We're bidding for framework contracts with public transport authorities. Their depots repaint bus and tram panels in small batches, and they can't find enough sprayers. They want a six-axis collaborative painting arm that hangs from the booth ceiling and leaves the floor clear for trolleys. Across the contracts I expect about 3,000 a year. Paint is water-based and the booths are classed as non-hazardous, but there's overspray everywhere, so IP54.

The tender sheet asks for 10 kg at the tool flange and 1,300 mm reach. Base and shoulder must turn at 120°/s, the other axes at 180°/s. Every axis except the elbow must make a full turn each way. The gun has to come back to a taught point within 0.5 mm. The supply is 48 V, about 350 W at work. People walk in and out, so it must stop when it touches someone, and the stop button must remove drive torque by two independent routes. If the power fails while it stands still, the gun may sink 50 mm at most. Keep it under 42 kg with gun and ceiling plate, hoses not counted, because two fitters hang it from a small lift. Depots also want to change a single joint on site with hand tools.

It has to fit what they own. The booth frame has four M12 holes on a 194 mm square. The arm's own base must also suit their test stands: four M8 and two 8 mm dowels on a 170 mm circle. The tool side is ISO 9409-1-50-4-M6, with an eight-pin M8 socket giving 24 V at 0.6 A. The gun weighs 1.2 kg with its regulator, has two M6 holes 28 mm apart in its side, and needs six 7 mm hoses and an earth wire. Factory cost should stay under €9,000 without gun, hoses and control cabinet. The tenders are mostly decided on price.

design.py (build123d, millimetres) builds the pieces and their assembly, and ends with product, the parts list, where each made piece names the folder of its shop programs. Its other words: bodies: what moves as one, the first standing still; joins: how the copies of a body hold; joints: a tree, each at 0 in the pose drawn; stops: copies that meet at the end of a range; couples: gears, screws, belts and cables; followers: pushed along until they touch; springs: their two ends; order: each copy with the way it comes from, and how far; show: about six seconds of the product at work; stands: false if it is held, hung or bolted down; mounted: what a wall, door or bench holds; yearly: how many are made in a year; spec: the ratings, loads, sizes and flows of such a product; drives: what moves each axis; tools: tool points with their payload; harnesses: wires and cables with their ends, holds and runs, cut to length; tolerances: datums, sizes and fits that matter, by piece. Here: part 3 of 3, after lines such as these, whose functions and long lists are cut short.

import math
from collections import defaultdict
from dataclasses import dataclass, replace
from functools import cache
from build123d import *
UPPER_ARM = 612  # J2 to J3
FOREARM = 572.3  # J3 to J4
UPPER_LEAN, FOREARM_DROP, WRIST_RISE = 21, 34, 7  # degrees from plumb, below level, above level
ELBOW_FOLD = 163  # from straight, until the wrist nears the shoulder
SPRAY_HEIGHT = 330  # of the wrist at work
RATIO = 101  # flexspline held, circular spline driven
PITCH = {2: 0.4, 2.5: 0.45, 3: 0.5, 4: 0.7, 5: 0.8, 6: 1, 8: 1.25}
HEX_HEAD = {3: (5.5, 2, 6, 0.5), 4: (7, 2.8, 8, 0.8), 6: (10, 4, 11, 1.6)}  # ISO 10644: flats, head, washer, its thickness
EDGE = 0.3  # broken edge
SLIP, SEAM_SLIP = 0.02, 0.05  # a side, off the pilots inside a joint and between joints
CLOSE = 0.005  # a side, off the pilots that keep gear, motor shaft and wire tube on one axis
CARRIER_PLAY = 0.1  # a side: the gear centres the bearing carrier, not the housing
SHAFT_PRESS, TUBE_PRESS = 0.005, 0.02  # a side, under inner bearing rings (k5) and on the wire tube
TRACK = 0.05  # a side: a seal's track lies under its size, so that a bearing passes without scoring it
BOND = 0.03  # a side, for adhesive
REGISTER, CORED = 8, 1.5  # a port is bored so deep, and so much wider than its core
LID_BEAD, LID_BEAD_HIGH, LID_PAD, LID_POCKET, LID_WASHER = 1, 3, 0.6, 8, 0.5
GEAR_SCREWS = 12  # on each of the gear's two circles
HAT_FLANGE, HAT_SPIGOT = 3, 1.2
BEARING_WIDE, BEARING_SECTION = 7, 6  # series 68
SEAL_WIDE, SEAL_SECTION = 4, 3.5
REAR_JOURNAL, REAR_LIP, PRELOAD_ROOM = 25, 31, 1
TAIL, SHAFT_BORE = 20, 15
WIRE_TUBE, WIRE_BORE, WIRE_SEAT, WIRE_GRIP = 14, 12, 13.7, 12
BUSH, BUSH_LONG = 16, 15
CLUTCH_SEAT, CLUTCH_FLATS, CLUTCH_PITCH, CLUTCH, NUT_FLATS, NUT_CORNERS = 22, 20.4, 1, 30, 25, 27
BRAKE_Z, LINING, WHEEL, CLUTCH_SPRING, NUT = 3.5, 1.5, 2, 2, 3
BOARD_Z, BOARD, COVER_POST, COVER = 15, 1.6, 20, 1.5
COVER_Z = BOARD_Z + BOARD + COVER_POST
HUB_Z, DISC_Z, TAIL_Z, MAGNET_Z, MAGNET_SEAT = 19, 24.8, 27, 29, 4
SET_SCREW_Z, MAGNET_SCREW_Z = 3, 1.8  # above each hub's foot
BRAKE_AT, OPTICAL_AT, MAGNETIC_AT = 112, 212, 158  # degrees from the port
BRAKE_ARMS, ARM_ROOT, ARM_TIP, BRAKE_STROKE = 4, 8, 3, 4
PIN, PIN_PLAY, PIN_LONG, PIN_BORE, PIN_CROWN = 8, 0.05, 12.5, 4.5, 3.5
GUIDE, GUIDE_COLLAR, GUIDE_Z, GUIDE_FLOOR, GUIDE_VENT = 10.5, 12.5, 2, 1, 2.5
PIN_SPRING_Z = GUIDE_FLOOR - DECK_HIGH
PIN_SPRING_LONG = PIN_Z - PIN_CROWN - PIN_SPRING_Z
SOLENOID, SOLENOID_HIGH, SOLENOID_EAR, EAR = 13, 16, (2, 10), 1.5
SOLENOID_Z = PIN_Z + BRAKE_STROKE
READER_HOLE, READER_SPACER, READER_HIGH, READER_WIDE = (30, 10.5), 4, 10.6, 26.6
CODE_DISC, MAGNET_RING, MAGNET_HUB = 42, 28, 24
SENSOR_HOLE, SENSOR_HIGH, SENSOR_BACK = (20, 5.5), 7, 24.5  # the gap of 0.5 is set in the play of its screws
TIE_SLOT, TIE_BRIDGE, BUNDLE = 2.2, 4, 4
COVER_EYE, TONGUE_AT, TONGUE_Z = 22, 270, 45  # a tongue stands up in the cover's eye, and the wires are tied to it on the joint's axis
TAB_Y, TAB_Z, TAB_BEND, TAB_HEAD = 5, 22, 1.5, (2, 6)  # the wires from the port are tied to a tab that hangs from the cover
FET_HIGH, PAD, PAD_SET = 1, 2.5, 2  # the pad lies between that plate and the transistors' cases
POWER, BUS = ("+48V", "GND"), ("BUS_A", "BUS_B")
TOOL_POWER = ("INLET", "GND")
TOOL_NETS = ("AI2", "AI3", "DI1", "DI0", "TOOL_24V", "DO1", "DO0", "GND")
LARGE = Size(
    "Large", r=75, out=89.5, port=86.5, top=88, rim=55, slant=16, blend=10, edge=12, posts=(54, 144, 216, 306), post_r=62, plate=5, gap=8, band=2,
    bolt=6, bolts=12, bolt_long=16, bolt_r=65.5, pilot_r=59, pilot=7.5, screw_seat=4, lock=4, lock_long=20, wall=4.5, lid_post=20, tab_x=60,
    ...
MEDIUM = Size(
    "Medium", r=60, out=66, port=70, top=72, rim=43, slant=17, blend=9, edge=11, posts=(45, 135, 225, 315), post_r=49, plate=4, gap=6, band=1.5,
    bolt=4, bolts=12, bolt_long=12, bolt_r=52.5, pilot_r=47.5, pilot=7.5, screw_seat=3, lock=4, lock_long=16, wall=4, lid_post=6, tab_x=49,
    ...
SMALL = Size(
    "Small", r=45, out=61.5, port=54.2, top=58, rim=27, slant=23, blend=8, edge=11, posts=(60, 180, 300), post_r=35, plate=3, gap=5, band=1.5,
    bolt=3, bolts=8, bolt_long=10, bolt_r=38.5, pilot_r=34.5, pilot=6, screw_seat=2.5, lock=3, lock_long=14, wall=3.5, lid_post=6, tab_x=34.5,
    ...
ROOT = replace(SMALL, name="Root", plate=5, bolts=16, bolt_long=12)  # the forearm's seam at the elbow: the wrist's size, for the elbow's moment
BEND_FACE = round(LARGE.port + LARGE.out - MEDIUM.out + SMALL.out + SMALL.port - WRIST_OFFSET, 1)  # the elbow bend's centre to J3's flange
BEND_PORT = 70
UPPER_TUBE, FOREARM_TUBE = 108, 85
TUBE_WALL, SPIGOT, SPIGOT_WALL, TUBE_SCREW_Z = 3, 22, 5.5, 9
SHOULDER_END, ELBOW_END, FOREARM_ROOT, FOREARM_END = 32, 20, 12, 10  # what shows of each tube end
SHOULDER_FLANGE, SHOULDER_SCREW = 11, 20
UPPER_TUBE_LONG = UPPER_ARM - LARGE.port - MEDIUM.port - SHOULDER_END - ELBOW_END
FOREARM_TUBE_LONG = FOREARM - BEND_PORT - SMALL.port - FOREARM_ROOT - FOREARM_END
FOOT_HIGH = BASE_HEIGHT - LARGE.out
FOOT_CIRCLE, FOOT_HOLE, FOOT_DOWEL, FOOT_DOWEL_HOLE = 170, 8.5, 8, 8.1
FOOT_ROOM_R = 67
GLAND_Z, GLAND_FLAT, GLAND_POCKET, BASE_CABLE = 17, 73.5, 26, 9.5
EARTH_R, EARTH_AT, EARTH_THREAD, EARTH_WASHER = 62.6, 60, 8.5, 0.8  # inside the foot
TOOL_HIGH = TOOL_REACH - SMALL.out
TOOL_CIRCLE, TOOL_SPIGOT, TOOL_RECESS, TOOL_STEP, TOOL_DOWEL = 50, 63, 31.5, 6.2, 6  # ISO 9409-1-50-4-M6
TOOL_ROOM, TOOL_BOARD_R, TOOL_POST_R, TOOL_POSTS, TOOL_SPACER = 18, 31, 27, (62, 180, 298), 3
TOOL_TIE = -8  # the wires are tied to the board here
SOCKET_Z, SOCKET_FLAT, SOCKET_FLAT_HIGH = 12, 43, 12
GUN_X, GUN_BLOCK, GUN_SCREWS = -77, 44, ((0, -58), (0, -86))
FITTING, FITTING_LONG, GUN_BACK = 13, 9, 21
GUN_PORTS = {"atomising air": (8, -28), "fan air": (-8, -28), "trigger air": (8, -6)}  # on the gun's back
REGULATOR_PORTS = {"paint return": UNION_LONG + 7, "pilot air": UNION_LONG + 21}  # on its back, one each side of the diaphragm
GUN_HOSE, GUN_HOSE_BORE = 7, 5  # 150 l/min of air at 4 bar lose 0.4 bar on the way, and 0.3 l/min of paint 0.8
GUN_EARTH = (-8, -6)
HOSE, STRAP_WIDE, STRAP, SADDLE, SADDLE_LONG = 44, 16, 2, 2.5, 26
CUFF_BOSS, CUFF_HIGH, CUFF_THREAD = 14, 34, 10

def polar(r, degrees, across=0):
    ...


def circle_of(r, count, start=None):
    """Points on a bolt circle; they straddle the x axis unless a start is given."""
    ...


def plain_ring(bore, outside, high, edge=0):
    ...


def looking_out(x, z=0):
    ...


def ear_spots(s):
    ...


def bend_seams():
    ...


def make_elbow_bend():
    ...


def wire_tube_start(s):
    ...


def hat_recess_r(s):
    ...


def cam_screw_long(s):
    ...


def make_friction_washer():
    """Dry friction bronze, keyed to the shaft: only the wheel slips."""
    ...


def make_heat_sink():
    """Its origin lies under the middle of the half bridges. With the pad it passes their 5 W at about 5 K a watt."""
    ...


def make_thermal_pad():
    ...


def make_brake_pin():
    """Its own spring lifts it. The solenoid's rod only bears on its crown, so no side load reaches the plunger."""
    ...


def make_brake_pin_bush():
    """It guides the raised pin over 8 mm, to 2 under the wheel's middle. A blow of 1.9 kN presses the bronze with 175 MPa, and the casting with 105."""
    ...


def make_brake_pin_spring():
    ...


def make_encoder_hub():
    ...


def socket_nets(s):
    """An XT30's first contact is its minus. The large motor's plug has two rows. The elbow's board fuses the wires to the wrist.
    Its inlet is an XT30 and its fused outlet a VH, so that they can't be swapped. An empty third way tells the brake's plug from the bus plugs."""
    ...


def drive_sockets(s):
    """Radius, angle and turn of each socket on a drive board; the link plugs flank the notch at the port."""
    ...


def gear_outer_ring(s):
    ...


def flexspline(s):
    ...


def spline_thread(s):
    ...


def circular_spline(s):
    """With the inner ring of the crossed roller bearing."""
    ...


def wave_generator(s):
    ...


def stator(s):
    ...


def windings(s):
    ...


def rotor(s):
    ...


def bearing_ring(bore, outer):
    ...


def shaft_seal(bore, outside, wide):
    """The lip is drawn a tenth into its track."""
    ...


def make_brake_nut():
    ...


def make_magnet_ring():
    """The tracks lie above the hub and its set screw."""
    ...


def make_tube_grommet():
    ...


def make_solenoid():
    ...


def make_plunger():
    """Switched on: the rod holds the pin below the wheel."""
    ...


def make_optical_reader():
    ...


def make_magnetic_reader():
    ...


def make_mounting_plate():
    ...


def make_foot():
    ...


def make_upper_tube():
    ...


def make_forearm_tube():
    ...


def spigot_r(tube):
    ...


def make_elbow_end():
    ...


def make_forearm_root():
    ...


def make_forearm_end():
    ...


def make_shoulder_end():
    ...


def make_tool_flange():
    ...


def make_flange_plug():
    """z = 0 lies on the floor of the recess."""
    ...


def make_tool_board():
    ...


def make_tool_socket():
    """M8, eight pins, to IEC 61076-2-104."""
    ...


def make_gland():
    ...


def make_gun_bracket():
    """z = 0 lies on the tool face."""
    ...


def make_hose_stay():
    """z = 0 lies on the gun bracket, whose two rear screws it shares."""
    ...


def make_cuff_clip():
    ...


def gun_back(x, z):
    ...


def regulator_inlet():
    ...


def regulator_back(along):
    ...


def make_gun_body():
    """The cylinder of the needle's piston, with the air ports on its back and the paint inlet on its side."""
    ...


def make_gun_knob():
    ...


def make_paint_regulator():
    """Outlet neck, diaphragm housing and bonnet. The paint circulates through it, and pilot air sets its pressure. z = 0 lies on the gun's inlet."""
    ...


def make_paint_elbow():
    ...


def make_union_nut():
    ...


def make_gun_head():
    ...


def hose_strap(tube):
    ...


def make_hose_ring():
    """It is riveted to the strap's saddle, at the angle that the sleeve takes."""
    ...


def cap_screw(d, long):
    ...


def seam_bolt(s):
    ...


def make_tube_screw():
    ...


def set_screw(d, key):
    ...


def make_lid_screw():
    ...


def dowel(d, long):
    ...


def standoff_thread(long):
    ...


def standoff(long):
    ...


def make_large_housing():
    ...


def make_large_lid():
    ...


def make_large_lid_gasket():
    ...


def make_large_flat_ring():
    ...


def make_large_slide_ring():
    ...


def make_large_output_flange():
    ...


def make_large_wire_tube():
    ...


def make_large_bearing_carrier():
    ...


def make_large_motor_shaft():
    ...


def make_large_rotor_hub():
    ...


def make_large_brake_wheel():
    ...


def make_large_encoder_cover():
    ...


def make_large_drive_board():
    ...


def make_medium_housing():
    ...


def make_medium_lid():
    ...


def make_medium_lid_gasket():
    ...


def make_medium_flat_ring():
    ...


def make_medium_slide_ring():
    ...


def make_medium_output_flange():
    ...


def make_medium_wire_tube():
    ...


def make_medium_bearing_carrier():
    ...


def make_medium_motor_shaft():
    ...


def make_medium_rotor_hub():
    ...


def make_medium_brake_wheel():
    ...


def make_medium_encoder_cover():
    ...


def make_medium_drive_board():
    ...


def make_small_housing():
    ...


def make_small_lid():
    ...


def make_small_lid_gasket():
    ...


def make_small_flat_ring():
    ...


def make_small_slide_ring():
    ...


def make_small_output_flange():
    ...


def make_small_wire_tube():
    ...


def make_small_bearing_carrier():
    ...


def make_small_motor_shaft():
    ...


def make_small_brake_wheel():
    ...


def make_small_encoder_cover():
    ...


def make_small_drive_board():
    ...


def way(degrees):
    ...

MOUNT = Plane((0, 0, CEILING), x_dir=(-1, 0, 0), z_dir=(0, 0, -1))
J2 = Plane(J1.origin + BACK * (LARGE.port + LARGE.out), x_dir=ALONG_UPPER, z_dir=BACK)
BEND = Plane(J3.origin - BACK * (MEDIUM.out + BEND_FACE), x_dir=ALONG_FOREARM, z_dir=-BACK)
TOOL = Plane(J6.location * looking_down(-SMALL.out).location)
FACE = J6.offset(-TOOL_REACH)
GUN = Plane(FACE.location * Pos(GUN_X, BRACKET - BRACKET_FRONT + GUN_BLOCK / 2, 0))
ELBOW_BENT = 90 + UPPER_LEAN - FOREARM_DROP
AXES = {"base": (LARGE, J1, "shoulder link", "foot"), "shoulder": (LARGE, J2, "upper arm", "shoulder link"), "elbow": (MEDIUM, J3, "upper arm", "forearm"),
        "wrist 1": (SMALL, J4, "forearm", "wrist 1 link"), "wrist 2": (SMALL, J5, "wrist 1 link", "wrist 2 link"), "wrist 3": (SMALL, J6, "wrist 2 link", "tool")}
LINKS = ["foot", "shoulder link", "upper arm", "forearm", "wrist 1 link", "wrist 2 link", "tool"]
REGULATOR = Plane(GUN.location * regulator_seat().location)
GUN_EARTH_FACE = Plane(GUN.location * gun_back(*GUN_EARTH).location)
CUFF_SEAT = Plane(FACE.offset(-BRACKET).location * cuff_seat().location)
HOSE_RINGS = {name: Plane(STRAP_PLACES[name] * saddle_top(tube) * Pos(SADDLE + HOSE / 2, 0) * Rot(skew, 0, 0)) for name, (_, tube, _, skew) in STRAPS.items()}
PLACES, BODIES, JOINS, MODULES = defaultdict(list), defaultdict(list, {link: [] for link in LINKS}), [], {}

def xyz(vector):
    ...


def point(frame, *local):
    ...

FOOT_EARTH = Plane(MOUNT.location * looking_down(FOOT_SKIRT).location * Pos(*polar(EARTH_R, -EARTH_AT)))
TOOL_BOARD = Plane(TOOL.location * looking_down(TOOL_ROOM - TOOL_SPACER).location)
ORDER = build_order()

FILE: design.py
# ---------------------------------------------------------------- wiring
# Rails: 48 V from the control cabinet, 7.3 A at work (350 W), limited to 10 A without end and 20 A for a second; the cabinet's absorber takes the
#   braking energy. It passes from board to board: 6 m of 2.5 mm2, then AWG16 (15 A) to wrist 1, together 0.16 ohm there and back, then AWG18 (11.7 A).
#   Warm, wrist 3 gets 46 V at 10 A and 44 V at 20 A, and needs 41.6 for full speed. The boards run down to 30 V.
#   Behind the elbow lies a slow 10 A fuse: three wrists take 10 A at rated torque and full speed, and 15 A for the moment of their peak.
#   Thinner wires are fused where they start: the tool's pair (AWG22, 3 A plugs) with 2 A at wrist 3's J9, each brake's leads with 1 A.
#   On each drive board: 12 V, 1 A (LM5164) for the gate drivers; 3.3 V, 2 A (AP63203) for controller and encoders; 3.3 V, 80 mA (MCP1799) for the
#   guard processor. On the tool board: 24 V, 0.6 A.
# Stop: each of the stop button's two channels has a processor in the cabinet, which sends its own counted and checked permit on the bus every 4 ms.
#   Without the first, the joint's controller U1 shuts its bridges and opens Q7 in the brake's lead. Without the second, the guard U11 stops pulsing
#   the monostable U10: 10 ms later Q9 cuts the gate drivers' supply, and with it Q8 in the brake's lead. Either takes off the torque and frees the
#   pin within 40 ms, whatever a turning motor keeps on the rail and whoever else talks. The guard also watches speed, gate supply and brake, and
#   both paths are tried at each start. The cabinet cuts the 48 V as well.
# Each joint: motor on J5 (three half bridges), brake solenoid on J6 (Q7, Q8), motor encoder on J7, output encoder on J8; power on J1 and J2, RS-485 on J3 and J4.
# Phase currents, rated and at peak torque: large 15 and 18 A (Mega-Fit), medium 10.8 and 12.5 A (MR30), small 3.5 and 5.1 A (VH).
# Earth: the base cable's core ends on the foot, and a lead in the hose pack on the gun.
TORSION = "PTFE flex"  # what twists in a joint is fine-stranded, with a thin wall that slides
BUS_WIRE, BRAKE_WIRE, SIGNAL_WIRE = f"AWG26 {TORSION}", "AWG26 silicone", "AWG30 PTFE"
COLOURS = ("red", "black", "white", "green", "yellow", "blue")
TOOL_COLOURS = ("white", "brown", "green", "yellow", "grey", "pink", "blue", "red")  # DIN 47100, pins 1 to 8
MOTOR_WIRES = {"Large": ("AWG14 PTFE", 2.6), "Medium": ("AWG16 PTFE", 2.2), "Small": ("AWG22 silicone", 2)}  # and their pitch at the windings
# Free lengths of the motor's, the brake's, the motor encoder's and the output encoder's leads
LEAD_LENGTHS = {"Large": (135, 22, 24, 20), "Medium": (115, 22, 24, 20), "Small": (92, 25, 14, 18)}
# Free lengths of the power and the bus pair, from a fork to their plugs
SHAFT_FORK, PORT_FORK = {"Large": {"J2": 80, "J4": 84}, "Medium": {"J2": 62, "J4": 66}, "Small": {"J2": 45, "J4": 51, "J9": 50}}, (36, 46)
# Where the motor's leads are glued, leaning away from the brake wheel: free length, rise above the windings, shift outward, lean
MOTOR_GLUE = {"Large": (11, 8.8, 1, 0.35), "Medium": (10, 9.4, 1.5, 0.36), "Small": (9, 8.7, 2.2, 0.55)}
ARCH_Z, TIE_Z = COVER_Z + 7, TONGUE_Z - 4


def on_deck(axis, x, y, z):
    s, frame, _, _ = AXES[axis]
    return point(frame, x, y, s.deck + z)


def heading(frame, degrees):
    return xyz(frame.from_local_coords((*polar(1, degrees), 0)) - frame.origin)


def plug(axis, ref, **more):
    return {"board": MODULES[axis]["board"], "ref": ref, **more}


def joint_leads(axis):
    """The leads that motor, brake and encoders come with, each to its socket on the drive board."""
    (s, frame, _, _), parts = AXES[axis], MODULES[axis]
    at, (phase, apart) = lambda x, y, z: on_deck(axis, x, y, z), MOTOR_WIRES[s.name]
    lead = lambda part, spot, out, row, pitch: {"on": parts[part], "by": "lead", "at": spot, "out": out, "row": heading(frame, row), "pitch": pitch}
    side, rim, arch = OPTICAL_AT + (90 if s is SMALL else 0), s.board_r - 7, ARCH_Z + (12 if s is LARGE else 0)
    optical = polar(29, OPTICAL_AT, READER_WIDE / 2) if s is SMALL else polar(34, OPTICAL_AT, -4)
    sets = {"motor": ("J5", lead("windings", point(frame, s.lead_r - 1, 0, s.roof - 1), xyz(frame.z_dir), 90, apart), [f"{phase} {c}" for c in ("blue", "green", "yellow")], s.motor_amps,
                      [at(s.lead_r + 3, 0, BOARD_Z), at(s.lead_r + 2, -2, COVER_Z), at(*polar(0.72 * rim, 325), arch), at(*polar(0.75 * rim, 285), arch)]),
            "brake": ("J6", lead("solenoid", at(*polar(s.pin_r, BRAKE_AT, -SOLENOID / 2), SOLENOID_Z + SOLENOID_HIGH - 2), heading(frame, BRAKE_AT - 90), BRAKE_AT, 1.2),
                      [f"{BRAKE_WIRE} {c}" for c in COLOURS], 0.2, []),
            "motor encoder": ("J7", lead("reader", at(*optical, MAGNET_Z), heading(frame, side), side + 90, 1), [f"{SIGNAL_WIRE} {c}" for c in COLOURS], 0.03, []),
            "output encoder": ("J8", lead("sensor", at(*polar(SENSOR_BACK, MAGNETIC_AT), COVER_Z - 4), heading(frame, MAGNETIC_AT), MAGNETIC_AT + 90, 1),
                               [f"{SIGNAL_WIRE} {c}" for c in COLOURS], 0.03, [])}
    to_glue, rise, shift, lean = MOTOR_GLUE[s.name]
    glued = {"glued": {"by": "glue", "on": parts["housing"], "at": point(frame, s.lead_r - 1 + shift, 0, s.roof - 1 + rise),
                       "along": xyz((frame.z_dir + frame.x_dir * lean).normalized())}}
    return [{"name": f"{axis} {name} leads".capitalize(), "after": parts["last"], "ends": {"unit": end, "board": plug(axis, ref, fitted_in_place=name == "motor")},
             "holds": glued if way else {}, "runs": [["unit", *([to_glue, "glued"] if way else []), long, *way, "board"]],
             "wires": [[net, f"unit.{k + 1}", f"board.{k + 1}", wires[k], load] for k, net in enumerate(socket_nets(s)[ref]) if net != "-"]}
            for (name, (ref, end, wires, load, way)), long in zip(sets.items(), LEAD_LENGTHS[s.name])]


def shaft_side(axis, tag, outlet="J2", **more):
    """Where a wire set leaves the hollow shaft: it is tied on the axis, clear of the turning tube, and forks to two plugs, which go on after threading."""
    s, frame, _, _ = AXES[axis]
    sockets, plugs, high = drive_sockets(s), {"power": outlet, "bus": "J4"}, TONGUE_Z + (7 if s is LARGE else 2.5)
    arch = lambda r, angle, _: [on_deck(axis, *polar(7, angle), high), on_deck(axis, *polar(r - 7, angle), high - 3)]
    tie = {"tie": MODULES[axis]["cover"], "at": on_deck(axis, 0, 0, TIE_Z), "along": xyz(frame.z_dir), **more}
    return ({f"{kind} {tag}": plug(axis, ref, fitted_in_place=True, keyed="a marker sleeve on the shaft's wires", **more) for kind, ref in plugs.items()}, {tag: tie},
            [[tag, SHAFT_FORK[s.name][ref], *arch(*sockets[ref]), f"{kind} {tag}"] for kind, ref in plugs.items()], socket_nets(s)[outlet])


def port_side(axis, tag):
    """Where a wire set comes up from the side port, through the board's notch: it is tied to the cover's tab, and forks to two plugs."""
    s, frame, _, _ = AXES[axis]
    tie = {"tie": MODULES[axis]["cover"], "at": on_deck(axis, s.tab_x + BUNDLE / 2, TAB_Y, TAB_Z + 5), "along": xyz(frame.z_dir)}
    return ({f"power {tag}": plug(axis, "J1"), f"bus {tag}": plug(axis, "J3")}, {tag: tie},
            [[tag, PORT_FORK[0], on_deck(axis, s.board_r - 6, -5, ARCH_Z), f"power {tag}"], [tag, PORT_FORK[1], on_deck(axis, s.board_r - 3, -11, ARCH_Z - 4), f"bus {tag}"]],
            socket_nets(s)["J1"])


def down_shaft(axis):
    s, frame, _, _ = AXES[axis]
    return [on_deck(axis, 0, 0, MAGNET_Z), point(frame, 0, 0, s.deck), point(frame, 0, 0, wire_tube_start(s) + 4)]


def into_port(axis, bow=0):
    """A bow to the side gives a twisting wire set its length."""
    s, frame, _, _ = AXES[axis]
    slack = [point(frame, *polar(s.board_r + 1, math.degrees(share * bow / s.board_r)), z) for share, z in ((0.7, -8), (1, s.deck / 2 + 2))] if bow else []
    return [point(frame, s.port - 6, 0, 0), *slack, on_deck(axis, s.board_r - 2, TAB_Y, BOARD_Z - 2)]


def link_wires(size, amps, first, second):
    """The power and the bus pair, between two power plugs with the given nets."""
    a, b = (1 - nets.index("GND") for nets in (first, second))
    plus = first[a] if first[a] == second[b] else f"{first[a]}>{second[b]}"
    return [[plus, f"power a.{a + 1}", f"power b.{b + 1}", f"{size} {TORSION} red", amps], ["GND", f"power a.{2 - a}", f"power b.{2 - b}", f"{size} {TORSION} black", amps],
            *[[net, f"bus a.{k + 1}", f"bus b.{k + 1}", f"{BUS_WIRE} {colour}", 0.05] for k, (net, colour) in enumerate(zip(BUS, ("white", "black")))]]


def wire_set(name, after, size, amps, first, long, way, second):
    return {"name": name, "after": after, "ends": first[0] | second[0], "holds": first[1] | second[1],
            "runs": [{"via": run, "cover": "twisted"} for run in (*first[2], ["a", long, *way, "b"], *second[2])], "wires": link_wires(size, amps, first[3], second[3])}


def tool_side(tag):
    """The wires are tied and plugged to the tool board before the flange goes on."""
    early = {"after": "Tool board screw-1"}
    tie = {"tie": "Tool board-1", "at": point(TOOL_BOARD, TOOL_TIE, 0, BOARD + 2), "along": xyz(TOOL_BOARD.x_dir), **early}
    ends = {f"{kind} {tag}": {"board": "Tool board-1", "ref": ref, **early} for kind, ref in (("power", "J1"), ("bus", "J3"))}
    return ends, {tag: tie}, [[tag, 19, end] for end in ends], TOOL_POWER


def round_tool():
    """Part of a turn in the tool flange gives the wires their length to twist."""
    return [point(TOOL_BOARD, *at) for at in ((0, 0, 20), (-2, 7, 11), (-12, 14, 9), (-21, 7, 7), (-17, 0, 4))]

def base_cable():
    """Gland and earth core are made fast in the loose foot; the other cores hang out of its bore, and go down J1's shaft as the joint is offered up.
    Where the jacket ends, insulated butt crimps join the power and bus cores to torsion wires."""
    plugs, tie, forks, _ = shaft_side("base", "b", after="@base joint")
    at, inward = lambda x, y=0, z=GLAND_Z: point(MOUNT, x, y, z), xyz(-MOUNT.x_dir)
    cores = [["+48V", "red 2.5 mm2", 10], ["GND", "black 2.5 mm2", 10], ["BUS_A", "white 0.14 mm2", 0.05], ["BUS_B", "black 0.14 mm2", 0.05], ["PE", "green-yellow 2.5 mm2", 0]]
    tails = (f"AWG16 {TORSION} red", f"AWG16 {TORSION} black", f"{BUS_WIRE} white", f"{BUS_WIRE} black", "2.5 mm2 flex green-yellow")
    inner = ("power b.2", "power b.1", "bus b.1", "bus b.2", "earth.1")
    return {"name": "Base cable", "after": "Earth screw-1",
            "ends": {"cabinet": {"by": "open", "at": at(245, 0, -20), "out": xyz(MOUNT.z_dir)}, "strip": {"by": "strip", "at": at(48), "along": inward},
                     "earth": {"on": "Earth screw-1", "by": "ring M4", "at": xyz(FOOT_EARTH.origin), "out": heading(MOUNT, EARTH_AT + 180), "row": xyz(FOOT_EARTH.z_dir),
                               "fitted_in_place": True}, **plugs},
            "holds": {"gland": {"by": "Cable gland-1", "at": at(GLAND_FLAT + 12), "along": inward}, **tie},
            "runs": [["cabinet", 240, at(232, 0, 52), at(185, 0, 34), at(140), "gland", 37, "strip"], ["strip", 62, "earth"],
                     *[{"via": run, "cover": "twisted"} for run in (["strip", 218, at(20, -12), *down_shaft("base")[::-1], "b"], *forks)]],
            "cables": [{"kind": "grey 5x2.5 robot cable", "d": BASE_CABLE, "from": "cabinet", "to": "strip",  # 3 x 2.5 and a twisted pair, 6 m long; its first 240 mm are drawn
                        "cores": [[net, str(k + 1), str(k + 1), core, load] for k, (net, core, load) in enumerate(cores)]}],
            "wires": [[net, f"strip.{k + 1}", inner[k], tails[k], load] for k, (net, _, load) in enumerate(cores)]}


def tool_socket_leads():
    tail = {"on": "Tool socket-1", "by": "lead", "at": point(TOOL, SOCKET_FLAT - 6, 0, SOCKET_Z), "out": xyz(-TOOL.x_dir), "row": xyz(TOOL_BOARD.y_dir), "pitch": 0.8}
    return {"name": "Tool socket leads", "after": "Tool board screw-1", "ends": {"socket": tail, "board": {"board": "Tool board-1", "ref": "J5", "fitted_in_place": True}},
            "runs": [["socket", 15, "board"]],
            "wires": [[net, f"socket.{k + 1}", f"board.{k + 1}", f"{SIGNAL_WIRE} {TOOL_COLOURS[k]}", 0.6 if k > 3 else 0.01] for k, net in enumerate(TOOL_NETS)]}


# The sleeve's four spans, each with its width, its free length and the way that the fitter leads it.
# The first bows out in front of the arm, and so swings round with base and shoulder; the last runs on behind the gun to the stay
# The wrist loop hangs about 80 lower and further out than a painting program needs, so that the wrists can make their full turns
HOSE_FEED, HOSE_FEED_OUT = (-275, -360, 1330), (53, 38)  # the booth's frame holds it here
HOSE_SPANS = {
    "upper arm": (38, 2070, [(-70, -260, 1500), (200, -330, 1550), (370, -480, 1390), (330, -520, 1110), (190, -370, 910), (120, -110, 810)]),
    "forearm": (42, 690, [(330, 150, 550), (320, 80, 400), (180, -10, 370)]),
    "wrist": (43, 282, [(-80, 0, 420)]),
    "cuff": (39, 1540, [(-350, -50, 150), (-560, 50, 50), (-710, 250, 20), (-720, 490, 90), (-530, 600, 200)])}
HOSE_TAILS = {"paint": 345, "paint return": 325, "pilot air": 335, "atomising air": 300, "fan air": 310, "trigger air": 295, "earth": 302}


def aimed(bearing, rise):
    return way(rise).rotate(Axis.Z, bearing)


def hose_pack():
    holds = {name: {"by": f"Hose ring-{k + 1}", "at": xyz(ring.origin), "along": xyz(ring.z_dir)} for k, (name, ring) in enumerate(HOSE_RINGS.items())}
    holds["cuff"] = {"by": "Cuff clip-1", "at": point(CUFF_SEAT, 0, 0, CUFF_HIGH), "along": xyz(CUFF_SEAT.x_dir)}
    ports = {"paint": ("Paint elbow-1", Plane(REGULATOR.location * regulator_inlet().location)),
             **{name: ("Paint regulator-1", Plane(REGULATOR.location * regulator_back(along).location)) for name, along in REGULATOR_PORTS.items()},
             **{name: ("Spray gun body-1", Plane(GUN.location * gun_back(*spot).location)) for name, spot in GUN_PORTS.items()}}
    fittings = {name: {"on": on, "by": "fitting", "at": point(face, 0, 0, FITTING_LONG), "out": xyz(face.z_dir)} for name, (on, face) in ports.items()}
    earth = {"on": "Earth screw-2", "by": "ring M4", "at": xyz(GUN_EARTH_FACE.origin), "out": xyz(GUN.z_dir), "row": xyz(GUN_EARTH_FACE.z_dir)}
    sleeve = [{"via": [start, long, *map(list, led), end], "cover": f"dark grey sleeve {wide}"}
              for start, (end, (wide, long, led)) in zip(("feed", *HOSE_SPANS), HOSE_SPANS.items())]
    return {"name": "Hose pack", "ends": {"feed": {"by": "open", "at": list(HOSE_FEED), "out": xyz(aimed(*HOSE_FEED_OUT))}, **fittings, "earth": earth},
            "holds": holds, "runs": [*sleeve, *[["cuff", long, name] for name, long in HOSE_TAILS.items()]],
            "wires": [["PE", "feed.1", "earth.1", "0.75 mm2 PTFE flex green-yellow"]],  # it drains the gun's static charge
            "cables": [{"kind": f"{'white' if 'paint' in name else 'black'} PTFE hose {GUN_HOSE}x{GUN_HOSE_BORE}", "d": GUN_HOSE, "from": "feed", "to": name} for name in ports]}


HARNESSES = [
    base_cable(),
    wire_set("Shoulder wire set", "@shoulder joint", "AWG16", 10, shaft_side("shoulder", "a"), 272, down_shaft("shoulder") + into_port("base", 36), port_side("base", "b")),
    wire_set("Upper arm wire set", "@elbow joint", "AWG16", 10, port_side("shoulder", "a"), 585, into_port("shoulder")[::-1] + into_port("elbow"), port_side("elbow", "b")),
    wire_set("Forearm wire set", "@wrist 1 joint", "AWG16", 10, shaft_side("elbow", "a"), 750,
             [*down_shaft("elbow"), point(BEND, 8, 0, -22), point(BEND, BEND_PORT, 0, 0), *into_port("wrist 1")], port_side("wrist 1", "b")),
    wire_set("Wrist 1 wire set", "@wrist 2 joint", "AWG18", 7, shaft_side("wrist 1", "a"), 205, down_shaft("wrist 1") + into_port("wrist 2", 28), port_side("wrist 2", "b")),
    wire_set("Wrist 2 wire set", "@wrist 3 joint", "AWG18", 3.7, shaft_side("wrist 2", "a"), 205, down_shaft("wrist 2") + into_port("wrist 3", 28), port_side("wrist 3", "b")),
    wire_set("Tool wire set", "@tool end", "AWG22", 0.4, shaft_side("wrist 3", "a", "J9"), 170, down_shaft("wrist 3")[:2] + round_tool(), tool_side("b")),
    tool_socket_leads(), *[leads for axis in AXES for leads in joint_leads(axis)], hose_pack()]


# ---------------------------------------------------------------- parts list
GREY, BLUE, RED, BRIGHT = "#6f7073 paint", "#8dbbdb plastic", "#c0362c paint", "aluminium"
BAR, CASTING = "aluminium 6061-T6", "aluminium A356"


def made(name, material, finish, **more):
    return {name: {"folder": name.lower().replace(" ", "_"), "material": material, "finish": finish, **more}}


def bought(what, material, finish, grams, **more):
    return {"bought": what, "material": material, "finish": finish, "grams": grams, **more}


def thread(male, d, start, end, pitch=None):
    return {"male": male, "d": d, "pitch": pitch or PITCH[d], "from": list(start), "to": list(end)}


def seam_pieces(s):
    return {f"{s.name} seam bolt": bought(f"hexagon bolt M{s.bolt}x{s.bolt_long} with captive washer, ISO 10644, class 10.9, thread lock patch", "steel", "zinc steel",
                                          round(s.bolt ** 3 / 30, 1), threads=[thread(True, s.bolt, (0, 0, 0), (0, 0, HEX_HEAD[s.bolt][3] - s.bolt_long))]),
            f"Alignment screw M{s.lock}x{s.lock_long}, thread lock": {"bought": f"ISO4762 M{s.lock}x{s.lock_long}"}}


def module_pieces(s):
    size = s.name
    gear = f"strain wave reducer, {s.gear_series} hollow hat unit {s.gear}, 100 to 1, with crossed roller bearing, {s.gear_nm[0]} N m mean, {s.gear_nm[1]} momentary"
    motor = f"frameless torque motor {s.stator} x {s.stack}, bore {s.rotor_bore}, {s.motor_nm} N m, wound for {s.motor_rpm} rpm at 48 V"
    taps = [thread(False, s.gear_screw, (x, y, s.gear_face), (x, y, s.gear_face + spline_thread(s))) for x, y in circle_of(s.spline_screw_r, GEAR_SCREWS)]
    return {
        **made(f"{size} housing", CASTING, GREY), **made(f"{size} lid", "PP", BLUE), **made(f"{size} lid gasket", "foam", "black rubber"),  # closed-cell EPDM
        **made(f"{size} flat ring", "rubber NBR", "black rubber"), **made(f"{size} slide ring", "PTFE", "white plastic", flexible=True),
        **made(f"{size} output flange", BAR, BRIGHT), **made(f"{size} wire tube", "stainless steel 304", "stainless steel"),
        **made(f"{size} bearing carrier", BAR, BRIGHT), **made(f"{size} motor shaft", "steel C45", "blackened steel"),
        **(made(f"{size} rotor hub", BAR, BRIGHT) if s.has_hub else {}), **made(f"{size} brake wheel", "steel C45", "blackened steel"),
        **made(f"{size} encoder cover", "aluminium 5052-H32", BRIGHT), **made(f"{size} drive board", "FR4", "green"),
        f"{size} gear bearing ring": bought(gear, "bearing steel", "steel", round(0.31 * s.gear_grams)),
        f"{size} flexspline": bought(gear, "alloy steel", "steel", round(0.09 * s.gear_grams)),
        f"{size} circular spline": bought(gear, "bearing steel", "steel", round(0.44 * s.gear_grams), threads=taps),
        f"{size} wave generator": bought(gear, "alloy steel", "steel", round(0.16 * s.gear_grams)),
        f"{size} stator": bought(motor, "laminated silicon steel", "steel", s.motor_grams[0]),
        f"{size} windings": bought(motor, "copper, potted", "copper", s.motor_grams[1]),
        f"{size} rotor": bought(motor, "steel ring with neodymium magnets", "nickel", s.motor_grams[2]),
        f"{size} gear screw": {"bought": f"ISO4762 M{s.gear_screw}x{s.gear_screw_long}"},
        f"{size} output screw, thread lock": {"bought": f"ISO4762 M{s.gear_screw}x{s.spline_screw_long}"},
        **seam_pieces(s),
        f"Wave generator screw M{s.cam_screw}, thread lock": {"bought": f"ISO4762 M{s.cam_screw}x{cam_screw_long(s)}"},
        **{f"Front bearing {s.journal} {ring} ring": bought(f"thin section bearing {s.journal} x {s.journal + 2 * BEARING_SECTION} x 7, radial",
                                                            "bearing steel", "steel", round(share * s.journal))
           for ring, share in (("inner", 0.3), ("outer", 0.55))},
        f"Shaft seal {s.journal}": bought(f"rotary shaft seal {s.journal} x {s.journal + 7} x {SEAL_WIDE}, NBR", "rubber NBR", "black rubber", 4),
        f"Tube seal {s.tube_seal[0]}": bought(f"rotary shaft seal {WIRE_TUBE} x {s.tube_seal[0]} x {s.tube_seal[1]}, NBR", "rubber NBR", "black rubber", s.tube_seal[1] - 1.5)}


# Q7 puts the whole 48 V on the 12 V coil for 0.1 s, then holds it at a quarter duty. At the start of the stroke that gives 1.1 N cold and 0.65 N hot,
# against 0.21 N of the two springs and 0.07 N of weight.
SOLENOID_UNIT = "tubular push solenoid 12 V, 2 W, 48 V for 0.1 s, 13 x 16, stroke 4, captive plunger with return spring of 0.06 N"
STRAP_UNIT = "swivel hose clip 44 with buckled strap"
GUN_UNIT = "automatic air spray gun, nozzle 1.4, with paint regulator"
PIECES = {
    **module_pieces(LARGE), **module_pieces(MEDIUM), **module_pieces(SMALL), **seam_pieces(ROOT),
    **made("Mounting plate", "mild steel S235", "#4a4a44 paint"), **made("Foot", BAR, BRIGHT), **made("Elbow bend", CASTING, GREY),
    **made("Upper tube", "aluminium 6063-T6", BRIGHT), **made("Forearm tube", "aluminium 6063-T6", BRIGHT),
    **made("Shoulder end", BAR, BRIGHT), **made("Elbow end", BAR, BRIGHT), **made("Forearm root", BAR, BRIGHT), **made("Forearm end", BAR, BRIGHT),
    **made("Tool flange", BAR, BRIGHT), **made("Tool board", "FR4", "green"), **made("Gun bracket", "aluminium 5052-H32", "#85837f paint"),
    **made("Hose stay", "aluminium 5052-H32", BRIGHT), **made("Brake pin", "steel C45", "blackened steel"), **made("Brake pin bush", "phosphor bronze", "bronze"),
    **made("Brake pin spring", "stainless steel 304", "stainless steel"), **made("Encoder hub", BAR, BRIGHT),
    **made("Friction washer", "sintered bronze", "bronze"), **made("Heat sink", "aluminium 1050-H14", BRIGHT),
    "Rear bearing inner ring": {"bought": "BEARING 6805"},
    "Rear bearing outer ring": {"bought": "BEARING 6805"},
    "Bearing wave spring": bought("wave spring washer for bearing 6805, 36.4 x 31.4 x 0.4, free height 2.5, 60 N", "spring steel", "steel", 0.9),
    # A brake wheel slips on two bronze faces of radius 13 (friction about 0.2). Each nut is set against a torque wrench, after running in, to 3.8, 1.8
    # or 0.5 N m, and locked. At the joint that is 510, 240 and 67 N m: about two to three times the load that it holds (267, 124, 21), and under two thirds of what
    # its gear bears for a moment (841, 369, 147).
    "Large brake spring": bought("nested wave spring washer 22.4 x 30, four turns of 0.4, free height 2.8, 760 N at 2", "spring steel", "steel", 3.9),
    "Medium brake spring": bought("nested wave spring washer 22.4 x 30, two turns of 0.4, free height 2.8, 380 N at 2", "spring steel", "steel", 2),
    "Small brake spring": bought("wave spring washer 22.4 x 30 x 0.3, free height 3, 100 N at 2", "spring steel", "steel", 0.7),
    "Brake nut, thread lock": bought("thin hexagon lock nut M22 x 1, 25 across flats, 3 high", "steel", "zinc steel", 4,
                                     threads=[thread(False, CLUTCH_SEAT, (0, 0, 0), (0, 0, NUT), CLUTCH_PITCH)]),
    "Thermal pad": bought(f"thermal pad 46 x 9 x {PAD}, gel of 30 Shore 00, 5 W/mK, adhesive on one side, pressed to {PAD_SET}", "silicone", "grey rubber", 3),  # about 6 N on the board
    "Heat sink screw, thread lock": {"bought": "ISO10642 M3x8"},
    "Tube grommet": bought("open end grommet for tube bore 12, bore 11, nylon", "nylon", "black plastic", 0.1),
    "Tail bush": bought("plain sleeve bush 14 x 16 x 15, unsplit, dry-running polymer for 5 m/s", "PEEK with PTFE", "black plastic", 1),
    "Brake solenoid": bought(SOLENOID_UNIT, "steel and copper", "zinc steel", 13),
    "Solenoid plunger": bought(SOLENOID_UNIT, "steel", "steel", 3),
    "Solenoid spring": bought(SOLENOID_UNIT, "spring steel", "steel", 0.1, flexible=True),
    "Motor encoder disc": bought(f"optical encoder code disc {CODE_DISC}, bore 24, 1000 lines", "glass", "black plastic", 2),
    "Motor encoder reader": bought("optical encoder reader, three channels, 3.3 V, with leads", "plastic", "#5a4038 plastic", 6),
    "Output encoder ring": bought("magnetic encoder ring 28, two tracks, on a hub", "steel with ferrite", "blackened steel", 16,
                                  threads=[thread(False, 2, (MAGNET_HUB / 2, 0, MAGNET_SCREW_Z), (WIRE_SEAT / 2, 0, MAGNET_SCREW_Z))]),
    "Output encoder reader": bought("magnetic encoder reader, absolute 18 bit, SSI, 3.3 V, with leads", "plastic", "black plastic", 3,
                                    threads=[thread(False, 2, (SENSOR_HOLE[0], y, 0), (SENSOR_HOLE[0], y, -5)) for y in (SENSOR_HOLE[1], -SENSOR_HOLE[1])]),
    "Reader spacer": bought("surface-mount threaded spacer M2.5 x 4", "tinned steel", "zinc steel", 0.5, threads=[thread(False, 2.5, (0, 0, READER_SPACER), (0, 0, 0))]),
    **{f"Standoff {long}": bought(f"hexagon spacer pillar M3, {long} long, male and female, steel, nickel-plated", "steel", "nickel", round(0.2 * long, 1),
                                  threads=[thread(True, 3, (0, 0, 0), (0, 0, -6)), thread(False, 3, (0, 0, long), (0, 0, long - standoff_thread(long)))])
       for long in (6, 15, 20, 40)},
    # Every screw and standoff without a locking patch or washer goes in with thread lock.
    "Screw M3x6": {"bought": "ISO4762 M3x6"},
    "Reader screw": {"bought": "ISO4762 M2.5x14"},
    "Sensor screw": {"bought": "ISO4762 M2x6"},
    "Hub set screw, thread lock": {"bought": "ISO4026 M3x5"},
    "Ring set screw, thread lock": {"bought": "ISO4026 M2x5"},
    "Lid screw": bought("pan head screw M3x6 with captive sealing washer and locking patch", "stainless steel", "stainless steel", 0.8,
                        threads=[thread(True, 3, (0, 0, 0), (0, 0, LID_WASHER - 6))]),
    "Tube screw": {"bought": "ISO10642 M3x8"},
    "Shoulder screw": {"bought": f"ISO4762 M6x{SHOULDER_SCREW}"},
    "Foot screw": {"bought": "ISO4762 M8x25"},
    "Foot washer": {"bought": "ISO7089 M8"},
    "Foot dowel": {"bought": "ISO2338 8x18"},
    "Earth screw": {"bought": "ISO4762 M4x8"},
    "Earth washer": bought("serrated lock washer DIN 6798 A, 4.3 x 8", "spring steel", "zinc steel", 0.2),
    "Cable gland": {"bought": "GLAND M16"},
    "Tool board screw": {"bought": "ISO4762 M3x10"},
    "Tool board spacer": bought("spacer sleeve 3.2 x 6 x 3, nylon", "nylon", "white plastic", 0.05),
    "Tool socket": bought("circular connector M8 A, 8 pins, panel, front mount, 30 V, 1.5 A, with leads", "brass", "nickel", 5,
                          threads=[thread(True, 8, (0, 0, 0), (0, 0, -6), 0.5)]),
    "Flange plug": bought("push-in blanking plug for hole 6.5, head 11", "LDPE", "white plastic", 0.2),
    "Tool dowel": {"bought": "ISO2338 6x10"},
    "Bracket screw, thread lock": {"bought": "ISO4762 M6x12"},
    "Stay screw, thread lock": {"bought": "ISO4762 M6x16"},
    "Spray gun body": bought(GUN_UNIT, "aluminium", RED, 170, threads=[thread(False, 4, *[point(gun_back(*GUN_EARTH), 0, 0, z) for z in (0, -EARTH_THREAD)])]),
    "Spray gun knob": bought(GUN_UNIT, "POM", "black plastic", 7),
    "Paint regulator": bought(GUN_UNIT, "aluminium", RED, 240),
    "Regulator union": bought(GUN_UNIT, "brass", "brass", 48),
    "Paint elbow": bought(GUN_UNIT, "stainless steel", "stainless steel", 24),
    "Spray gun head": bought(GUN_UNIT, "stainless steel", "stainless steel", 680,
                             threads=[thread(False, 6, (x, -GUN_BLOCK / 2, z), (x, 10 - GUN_BLOCK / 2, z)) for x, z in GUN_SCREWS]),
    "Upper arm strap": bought(STRAP_UNIT, "fabric webbing", "#c9c7c2 plastic", 16),
    "Forearm strap": bought(STRAP_UNIT, "fabric webbing", "#c9c7c2 plastic", 13),
    "Cuff clip": bought(f"hose clip {HOSE} with threaded foot, M6", "nylon", "black plastic", 13, threads=[thread(False, 6, (0, 0, 0), (0, 0, CUFF_THREAD))]),
    "Hose ring": bought(STRAP_UNIT, "fabric webbing", "#c9c7c2 plastic", 5)}


def axis_joints(axis):
    s, frame, case, output = AXES[axis]
    on, moves = sorted((case, output), key=LINKS.index)
    line = {"at": point(frame, 0, 0, 0), "axis": xyz(frame.z_dir)}
    travel = [-ELBOW_FOLD - ELBOW_BENT, ELBOW_FOLD - ELBOW_BENT] if axis == "elbow" else [-360, 360]
    return [{"name": axis, "type": "hinge", "on": on, "moves": moves, **line, "range": travel},
            {"name": f"{axis} rotor", "type": "hinge", "on": case, "moves": f"{axis} rotor", **line},
            {"name": f"{axis} brake slip", "type": "hinge", "on": f"{axis} rotor", "moves": f"{axis} brake wheel", **line,
             "holds_by": [MODULES[axis]["washer"], MODULES[axis]["wheel"]]},
            *[{"name": name, "type": "slide", "on": case, "moves": name, "at": brake_point(axis, 0), "axis": xyz(frame.z_dir), "range": [0, BRAKE_STROKE]}
              for name in (f"{axis} plunger", f"{axis} brake pin")]]


def gearing(axis):
    _, _, case, output = AXES[axis]
    ratio, moved = (RATIO, "spline") if LINKS.index(output) > LINKS.index(case) else (-RATIO, "flexspline")
    return {"follows": f"{axis} rotor", "drive": axis, "ratio": ratio, "between": [MODULES[axis]["cam"], MODULES[axis][moved]], "unit": True}


def stroke(x, swing, tilt, fan, seconds):
    drop = J2.origin.Z - SPRAY_HEIGHT
    far = math.hypot(x, drop)
    corner = lambda a, b, opposite: math.degrees(math.acos((a * a + b * b - opposite * opposite) / (2 * a * b)))
    shoulder = round(UPPER_LEAN - math.degrees(math.atan2(x, drop)) - corner(UPPER_ARM, far, FOREARM))
    elbow = round(180 - corner(UPPER_ARM, FOREARM, far) - ELBOW_BENT)
    return {"move": {"base": swing, "shoulder": shoulder, "elbow": elbow, "wrist 1": shoulder + elbow - WRIST_RISE, "wrist 2": tilt, "wrist 3": swing + fan}, "seconds": seconds}


def fits(datums, *features):
    return {"general": "ISO 2768-mK", "datums": [xyz(at) for at in datums], "features": list(features)}


def journal(r, z, size, **more):
    return {"at": [0, -r, z], "size": size, **more}


def bore(z, size, face=Plane.XY, **more):
    return {"at": point(face, 0, 0, z), "size": size, **more}


def level(x, y, z, place=0.05):
    return {"at": [x, y, z], "place": place}


def pilot_fit(s):
    return journal(s.pilot_r - SEAM_SLIP, -s.lock, "h8")


def close_fits(s):
    """The seats that keep gear, bearings, motor and wire tube on one axis, and the faces that keep the brake wheel within 0.5 of its place over the pin."""
    track, front, rear, true = s.journal / 2 - TRACK, s.journal / 2 + SHAFT_PRESS, REAR_JOURNAL / 2 + SHAFT_PRESS, {"position": 0.03}
    hub, tube, middle, spigot = s.gear_face + s.out, WIRE_TUBE / 2 - TRACK, s.stack_start + s.stack / 2, hat_recess_r(s) - CLOSE
    pieces = {
        "motor shaft": fits([(0, -front, s.front_bearing + 3)], journal(front, s.front_bearing + 3, "h5", ra=0.4), journal(rear, s.roof + 3, "h5", ra=0.4),
                            journal(track, s.seal, "h5", ra=0.4), journal(s.journal / 2 + 1.5 - BOND, middle, "h7"), journal(TAIL / 2, s.deck + HUB_Z, "h7"),
                            bore(s.shaft_end + 2, "H8"), bore(s.deck + TAIL_Z - 5, "H7"), level(0, CLUTCH_SEAT / 2 + 0.5, s.deck + BRAKE_Z), level(0, front + 1, s.seat + 1)),
        "housing": fits([(*polar(s.gear_screw_r, 180 / GEAR_SCREWS), s.seat), (-s.gear_r, 0, s.gear_back)], bore(s.gear_back, "H6", ra=1.6),
                        bore(s.stack_end - 2, "H7", **true), bore(s.roof + 4, "H6", ra=1.6, **true), bore(-REGISTER / 2, "H8", looking_out(s.port)),
                        level(ear_spots(s)[0][0] + 2.5, ear_spots(s)[0][1], s.deck + SOLENOID_Z, 0.1)),
        "bearing carrier": fits([(s.spline_r, 0, s.carrier), (0, -spigot, -HAT_SPIGOT / 2)], journal(spigot, -HAT_SPIGOT / 2, "h6"), journal(s.gear_r - CARRIER_PLAY, 1, "h9"),
                                bore(s.carrier - 2, "JS6", ra=1.6, **true), bore(s.seal - s.gear_back + 2, "H8"), level(0, s.journal / 2 + 5, s.front_bearing - s.gear_back)),
        "output flange": fits([(0, s.register_r + 1, hub), (0, CLOSE - s.register_r, hub + 0.6)], journal(s.register_r - CLOSE, hub + 0.6, "h6"),
                              bore(hub + 2, "H7", **true), pilot_fit(s)),
        "wire tube": fits([(0, -tube, 40)], journal(tube, 40, "h6", ra=0.4), journal(WIRE_SEAT / 2 + TUBE_PRESS, WIRE_GRIP / 2, "h6"),
                          journal(WIRE_SEAT / 2 - BOND, s.deck + MAGNET_Z + 2 - wire_tube_start(s), "h8"))}
    if s.has_hub:
        pieces["rotor hub"] = fits([(0, s.journal / 2 + 3, 0)], bore(s.stack / 2, "H7"), journal(s.rotor_bore / 2 - BOND, s.stack / 2, "h7"))
    return {f"{s.name} {piece}": sheet for piece, sheet in pieces.items()}


TOLERANCES = {
    **close_fits(LARGE), **close_fits(MEDIUM), **close_fits(SMALL),
    **{name: fits([(0, s.r - 1, 0)], pilot_fit(s), journal(spigot_r(tube), shows + SPIGOT / 2, "h8")) for name, s, tube, shows in (
        ("Shoulder end", LARGE, UPPER_TUBE, SHOULDER_END), ("Elbow end", MEDIUM, UPPER_TUBE, ELBOW_END),
        ("Forearm root", ROOT, FOREARM_TUBE, FOREARM_ROOT), ("Forearm end", SMALL, FOREARM_TUBE, FOREARM_END))},
    **{name: fits([(0, d / 2 - 1, 0)], bore(SPIGOT - 4, "H9"), bore(long - SPIGOT + 4, "H9"))
       for name, d, long in (("Upper tube", UPPER_TUBE, UPPER_TUBE_LONG), ("Forearm tube", FOREARM_TUBE, FOREARM_TUBE_LONG))},
    "Foot": fits([(0, FOOT_ROOM_R + 5, 0)], bore(FOOT_HIGH - REGISTER, "H8")),
    "Elbow bend": fits([(0, MEDIUM.r - 2, -BEND_FACE)], *[bore(-REGISTER / 2, "H8", face) for _, face in bend_seams()]),
    "Brake pin": fits([(0, (PIN_PLAY - PIN) / 2, PIN_LONG / 2)], journal((PIN - PIN_PLAY) / 2, PIN_LONG / 2, "h9")),
    "Brake pin bush": fits([(0, SLIP - GUIDE / 2, 0)], journal(GUIDE / 2 - SLIP, 0, "h8"), bore(0, "H9")),
    "Encoder hub": fits([(0, TAIL / 2 + 2, 0)], bore(SET_SCREW_Z + 3, "H7")),
    "Tool flange": fits([(0, TOOL_CIRCLE / 2, TOOL_HIGH)], bore(REGISTER, "H8"), bore(TOOL_HIGH - 3, "H7"), journal(TOOL_SPIGOT / 2, TOOL_HIGH - 3, "h8"),  # ISO 9409-1
                        {"at": [TOOL_CIRCLE / 2, 0, TOOL_HIGH - 3], "size": "H7"})}


def brake_point(axis, z):
    s, frame, _, _ = AXES[axis]
    return point(frame, *polar(s.pin_r, BRAKE_AT), s.deck + z)


def brake_springs(axis):
    return [{"copy": MODULES[axis][part], "from": [AXES[axis][2], brake_point(axis, z)], "to": [f"{axis} {body}", brake_point(axis, z + long)]}
            for part, body, z, long in (("spring", "plunger", SOLENOID_Z + SOLENOID_HIGH, 4), ("lifter", "brake pin", PIN_SPRING_Z, PIN_SPRING_LONG))]


def copies(name, piece):
    return [place * piece for place in PLACES[name]]


if __name__ == "__main__":
    assembly = Compound(children=[
        *copies("Large housing", make_large_housing()),  # Large housing
        *copies("Large lid", make_large_lid()),  # Large lid
        *copies("Large lid gasket", make_large_lid_gasket()),  # Large lid gasket
        *copies("Large flat ring", make_large_flat_ring()),  # Large flat ring
        *copies("Large slide ring", make_large_slide_ring()),  # Large slide ring
        *copies("Large output flange", make_large_output_flange()),  # Large output flange
        *copies("Large wire tube", make_large_wire_tube()),  # Large wire tube
        *copies("Large bearing carrier", make_large_bearing_carrier()),  # Large bearing carrier
        *copies("Large motor shaft", make_large_motor_shaft()),  # Large motor shaft
        *copies("Large rotor hub", make_large_rotor_hub()),  # Large rotor hub
        *copies("Large brake wheel", make_large_brake_wheel()),  # Large brake wheel
        *copies("Large encoder cover", make_large_encoder_cover()),  # Large encoder cover
        *copies("Large drive board", make_large_drive_board()),  # Large drive board
        *copies("Large gear bearing ring", gear_outer_ring(LARGE)),  # Large gear bearing ring
        *copies("Large flexspline", flexspline(LARGE)),  # Large flexspline
        *copies("Large circular spline", circular_spline(LARGE)),  # Large circular spline
        *copies("Large wave generator", wave_generator(LARGE)),  # Large wave generator
        *copies("Large stator", stator(LARGE)),  # Large stator
        *copies("Large windings", windings(LARGE)),  # Large windings
        *copies("Large rotor", rotor(LARGE)),  # Large rotor
        *copies("Large seam bolt", seam_bolt(LARGE)),  # Large seam bolt
        *copies("Large gear screw", cap_screw(LARGE.gear_screw, LARGE.gear_screw_long)),  # Large gear screw
        *copies("Large output screw, thread lock", cap_screw(LARGE.gear_screw, LARGE.spline_screw_long)),  # Large output screw, thread lock
        *copies("Medium housing", make_medium_housing()),  # Medium housing
        *copies("Medium lid", make_medium_lid()),  # Medium lid
        *copies("Medium lid gasket", make_medium_lid_gasket()),  # Medium lid gasket
        *copies("Medium flat ring", make_medium_flat_ring()),  # Medium flat ring
        *copies("Medium slide ring", make_medium_slide_ring()),  # Medium slide ring
        *copies("Medium output flange", make_medium_output_flange()),  # Medium output flange
        *copies("Medium wire tube", make_medium_wire_tube()),  # Medium wire tube
        *copies("Medium bearing carrier", make_medium_bearing_carrier()),  # Medium bearing carrier
        *copies("Medium motor shaft", make_medium_motor_shaft()),  # Medium motor shaft
        *copies("Medium rotor hub", make_medium_rotor_hub()),  # Medium rotor hub
        *copies("Medium brake wheel", make_medium_brake_wheel()),  # Medium brake wheel
        *copies("Medium encoder cover", make_medium_encoder_cover()),  # Medium encoder cover
        *copies("Medium drive board", make_medium_drive_board()),  # Medium drive board
        *copies("Medium gear bearing ring", gear_outer_ring(MEDIUM)),  # Medium gear bearing ring
        *copies("Medium flexspline", flexspline(MEDIUM)),  # Medium flexspline
        *copies("Medium circular spline", circular_spline(MEDIUM)),  # Medium circular spline
        *copies("Medium wave generator", wave_generator(MEDIUM)),  # Medium wave generator
        *copies("Medium stator", stator(MEDIUM)),  # Medium stator
        *copies("Medium windings", windings(MEDIUM)),  # Medium windings
        *copies("Medium rotor", rotor(MEDIUM)),  # Medium rotor
        *copies("Medium seam bolt", seam_bolt(MEDIUM)),  # Medium seam bolt
        *copies("Medium gear screw", cap_screw(MEDIUM.gear_screw, MEDIUM.gear_screw_long)),  # Medium gear screw
        *copies("Medium output screw, thread lock", cap_screw(MEDIUM.gear_screw, MEDIUM.spline_screw_long)),  # Medium output screw, thread lock
        *copies("Small housing", make_small_housing()),  # Small housing
        *copies("Small lid", make_small_lid()),  # Small lid
        *copies("Small lid gasket", make_small_lid_gasket()),  # Small lid gasket
        *copies("Small flat ring", make_small_flat_ring()),  # Small flat ring
        *copies("Small slide ring", make_small_slide_ring()),  # Small slide ring
        *copies("Small output flange", make_small_output_flange()),  # Small output flange
        *copies("Small wire tube", make_small_wire_tube()),  # Small wire tube
        *copies("Small bearing carrier", make_small_bearing_carrier()),  # Small bearing carrier
        *copies("Small motor shaft", make_small_motor_shaft()),  # Small motor shaft
        *copies("Small brake wheel", make_small_brake_wheel()),  # Small brake wheel
        *copies("Small encoder cover", make_small_encoder_cover()),  # Small encoder cover
        *copies("Small drive board", make_small_drive_board()),  # Small drive board
        *copies("Small gear bearing ring", gear_outer_ring(SMALL)),  # Small gear bearing ring
        *copies("Small flexspline", flexspline(SMALL)),  # Small flexspline
        *copies("Small circular spline", circular_spline(SMALL)),  # Small circular spline
        *copies("Small wave generator", wave_generator(SMALL)),  # Small wave generator
        *copies("Small stator", stator(SMALL)),  # Small stator
        *copies("Small windings", windings(SMALL)),  # Small windings
        *copies("Small rotor", rotor(SMALL)),  # Small rotor
        *copies("Small seam bolt", seam_bolt(SMALL)),  # Small seam bolt
        *copies("Small gear screw", cap_screw(SMALL.gear_screw, SMALL.gear_screw_long)),  # Small gear screw
        *copies("Small output screw, thread lock", cap_screw(SMALL.gear_screw, SMALL.spline_screw_long)),  # Small output screw, thread lock
        *copies("Mounting plate", make_mounting_plate()),  # Mounting plate
        *copies("Foot", make_foot()),  # Foot
        *copies("Elbow bend", make_elbow_bend()),  # Elbow bend
        *copies("Upper tube", make_upper_tube()),  # Upper tube
        *copies("Forearm tube", make_forearm_tube()),  # Forearm tube
        *copies("Shoulder end", make_shoulder_end()),  # Shoulder end
        *copies("Elbow end", make_elbow_end()),  # Elbow end
        *copies("Forearm root", make_forearm_root()),  # Forearm root
        *copies("Forearm end", make_forearm_end()),  # Forearm end
        *copies("Root seam bolt", seam_bolt(ROOT)),  # Root seam bolt
        *copies("Alignment screw M4x20, thread lock", cap_screw(LARGE.lock, LARGE.lock_long)),  # Alignment screw M4x20, thread lock
        *copies("Alignment screw M4x16, thread lock", cap_screw(MEDIUM.lock, MEDIUM.lock_long)),  # Alignment screw M4x16, thread lock
        *copies("Alignment screw M3x14, thread lock", cap_screw(SMALL.lock, SMALL.lock_long)),  # Alignment screw M3x14, thread lock
        *copies("Tool flange", make_tool_flange()),  # Tool flange
        *copies("Tool board", make_tool_board()),  # Tool board
        *copies("Gun bracket", make_gun_bracket()),  # Gun bracket
        *copies("Brake pin", make_brake_pin()),  # Brake pin
        *copies("Brake pin bush", make_brake_pin_bush()),  # Brake pin bush
        *copies("Brake pin spring", make_brake_pin_spring()),  # Brake pin spring
        *copies("Encoder hub", make_encoder_hub()),  # Encoder hub
        *copies("Tool socket", make_tool_socket()),  # Tool socket
        *copies("Tube screw", make_tube_screw()),  # Tube screw
        *copies("Front bearing 40 inner ring", bearing_ring(LARGE.journal, False)),  # Front bearing 40 inner ring
        *copies("Front bearing 40 outer ring", bearing_ring(LARGE.journal, True)),  # Front bearing 40 outer ring
        *copies("Shaft seal 40", shaft_seal(LARGE.journal, LARGE.journal + 2 * SEAL_SECTION, SEAL_WIDE)),  # Shaft seal 40
        *copies("Tube seal 25", shaft_seal(WIRE_TUBE, *LARGE.tube_seal)),  # Tube seal 25
        *copies("Wave generator screw M4, thread lock", cap_screw(LARGE.cam_screw, cam_screw_long(LARGE))),  # Wave generator screw M4, thread lock
        *copies("Front bearing 30 inner ring", bearing_ring(SMALL.journal, False)),  # Front bearing 30 inner ring
        *copies("Front bearing 30 outer ring", bearing_ring(SMALL.journal, True)),  # Front bearing 30 outer ring
        *copies("Shaft seal 30", shaft_seal(SMALL.journal, SMALL.journal + 2 * SEAL_SECTION, SEAL_WIDE)),  # Shaft seal 30

        *copies("Tube seal 20", shaft_seal(WIRE_TUBE, *SMALL.tube_seal)),  # Tube seal 20
        *copies("Wave generator screw M3, thread lock", cap_screw(SMALL.cam_screw, cam_screw_long(SMALL))),  # Wave generator screw M3, thread lock
        *copies("Rear bearing inner ring", bearing_ring(REAR_JOURNAL, False)),  # Rear bearing inner ring
        *copies("Rear bearing outer ring", bearing_ring(REAR_JOURNAL, True)),  # Rear bearing outer ring
        *copies("Bearing wave spring", plain_ring(31.4, 36.4, PRELOAD_ROOM)),  # Bearing wave spring
        *copies("Large brake spring", plain_ring(CLUTCH_SEAT + 0.4, CLUTCH, CLUTCH_SPRING)),  # Large brake spring
        *copies("Medium brake spring", plain_ring(CLUTCH_SEAT + 0.4, CLUTCH, CLUTCH_SPRING)),  # Medium brake spring
        *copies("Small brake spring", plain_ring(CLUTCH_SEAT + 0.4, CLUTCH, CLUTCH_SPRING)),  # Small brake spring
        *copies("Friction washer", make_friction_washer()),  # Friction washer
        *copies("Tube grommet", make_tube_grommet()),  # Tube grommet
        *copies("Brake nut, thread lock", make_brake_nut()),  # Brake nut, thread lock
        *copies("Heat sink", make_heat_sink()),  # Heat sink
        *copies("Thermal pad", make_thermal_pad()),  # Thermal pad
        *copies("Heat sink screw, thread lock", make_tube_screw()),  # Heat sink screw, thread lock
        *copies("Tail bush", plain_ring(WIRE_TUBE, BUSH, BUSH_LONG, EDGE)),  # Tail bush
        *copies("Brake solenoid", make_solenoid()),  # Brake solenoid
        *copies("Solenoid plunger", make_plunger()),  # Solenoid plunger
        *copies("Solenoid spring", plain_ring(6, 6.8, 4)),  # Solenoid spring
        *copies("Motor encoder disc", plain_ring(24, CODE_DISC, 0.6)),  # Motor encoder disc
        *copies("Motor encoder reader", make_optical_reader()),  # Motor encoder reader
        *copies("Output encoder ring", make_magnet_ring()),  # Output encoder ring
        *copies("Output encoder reader", make_magnetic_reader()),  # Output encoder reader
        *copies("Reader spacer", plain_ring(2.5, 5.1, READER_SPACER)),  # Reader spacer
        *copies("Standoff 6", standoff(6)),  # Standoff 6
        *copies("Standoff 15", standoff(15)),  # Standoff 15
        *copies("Standoff 20", standoff(20)),  # Standoff 20
        *copies("Standoff 40", standoff(40)),  # Standoff 40
        *copies("Screw M3x6", cap_screw(3, 6)),  # Screw M3x6
        *copies("Reader screw", cap_screw(2.5, 14)),  # Reader screw
        *copies("Sensor screw", cap_screw(2, 6)),  # Sensor screw
        *copies("Hub set screw, thread lock", set_screw(3, 1.5)),  # Hub set screw, thread lock
        *copies("Ring set screw, thread lock", set_screw(2, 0.9)),  # Ring set screw, thread lock
        *copies("Lid screw", make_lid_screw()),  # Lid screw
        *copies("Shoulder screw", cap_screw(6, SHOULDER_SCREW)),  # Shoulder screw
        *copies("Foot screw", cap_screw(8, 25)),  # Foot screw
        *copies("Foot washer", plain_ring(8.4, 16, 1.6)),  # Foot washer
        *copies("Foot dowel", dowel(FOOT_DOWEL, 18)),  # Foot dowel
        *copies("Earth screw", cap_screw(4, 8)),  # Earth screw
        *copies("Earth washer", plain_ring(4.3, 8, EARTH_WASHER)),  # Earth washer
        *copies("Cable gland", make_gland()),  # Cable gland
        *copies("Tool board screw", cap_screw(3, 10)),  # Tool board screw
        *copies("Tool board spacer", plain_ring(3.2, 6, TOOL_SPACER)),  # Tool board spacer
        *copies("Flange plug", make_flange_plug()),  # Flange plug
        *copies("Tool dowel", dowel(TOOL_DOWEL, 10)),  # Tool dowel
        *copies("Bracket screw, thread lock", cap_screw(6, 12)),  # Bracket screw, thread lock
        *copies("Spray gun body", make_gun_body()),  # Spray gun body
        *copies("Spray gun head", make_gun_head()),  # Spray gun head
        *copies("Spray gun knob", make_gun_knob()),  # Spray gun knob
        *copies("Paint regulator", make_paint_regulator()),  # Paint regulator
        *copies("Regulator union", make_union_nut()),  # Regulator union
        *copies("Paint elbow", make_paint_elbow()),  # Paint elbow
        *copies("Hose ring", make_hose_ring()),  # Hose ring
        *copies("Hose stay", make_hose_stay()),  # Hose stay
        *copies("Stay screw, thread lock", cap_screw(6, 16)),  # Stay screw, thread lock
        *copies("Cuff clip", make_cuff_clip()),  # Cuff clip
        *copies("Upper arm strap", hose_strap(UPPER_TUBE)),  # Upper arm strap
        *copies("Forearm strap", hose_strap(FOREARM_TUBE)),  # Forearm strap
    ])

product = {
    "name": "Ceiling-mounted painting cobot arm, six axes, 10 kg, 1300 mm",
    "yearly": 3000,
    "pieces": PIECES,
    "bodies": dict(BODIES),
    "joins": JOINS,
    "joints": [j for axis in AXES for j in axis_joints(axis)],
    "couples": [gearing(axis) for axis in AXES],
    "stops": [{"joint": f"{axis} plunger", "at": at, "between": [m["plunger"], m["solenoid"]]} for axis, m in MODULES.items() for at in (0, BRAKE_STROKE)],
    "followers": [{"joint": f"{axis} brake pin", "between": [m["pin"], m["plunger"]], "toward": 1} for axis, m in MODULES.items()],
    "springs": [spring for axis in AXES for spring in brake_springs(axis)],
    "drives": [{"joint": axis, "by": [MODULES[axis]["stator"], MODULES[axis]["rotor"]], "rated": s.rated, "peak": s.peak, "speed": s.speed, "brake": True}
               for axis, (s, *_) in AXES.items()],
    "tools": [{"on": "Tool flange-1", "at": point(FACE, 0, 0, 0), "payload_kg": 10}],
    "harnesses": HARNESSES,
    "order": ORDER,
    "show": [stroke(-420, 35, 0, 0, 1), stroke(-420, -35, 0, 0, 1.2), stroke(-200, 10, 45, 0, 1), stroke(200, 0, 0, -45, 0.8), stroke(600, 0, 0, -45, 0.8), stroke(200, 0, -25, 45, 0.9),
             {"move": dict.fromkeys(AXES, 0), "seconds": 1}, {"move": {f"{axis} plunger": BRAKE_STROKE for axis in AXES}, "seconds": 0.3}],
    "tolerances": TOLERANCES,
    "stands": False,
    "mounted": ["Mounting plate-1"],
    # The arm's 28.9 kg, and an estimated 7.6 kg for plate, bracket, gun and straps.
    "spec": {"grams": 36500, "volts": 48, "watts": 350, "ip": 54, "mates": [["Tool flange-1", "PCD 50"], ["Foot-1", "PCD 170"]]},
}
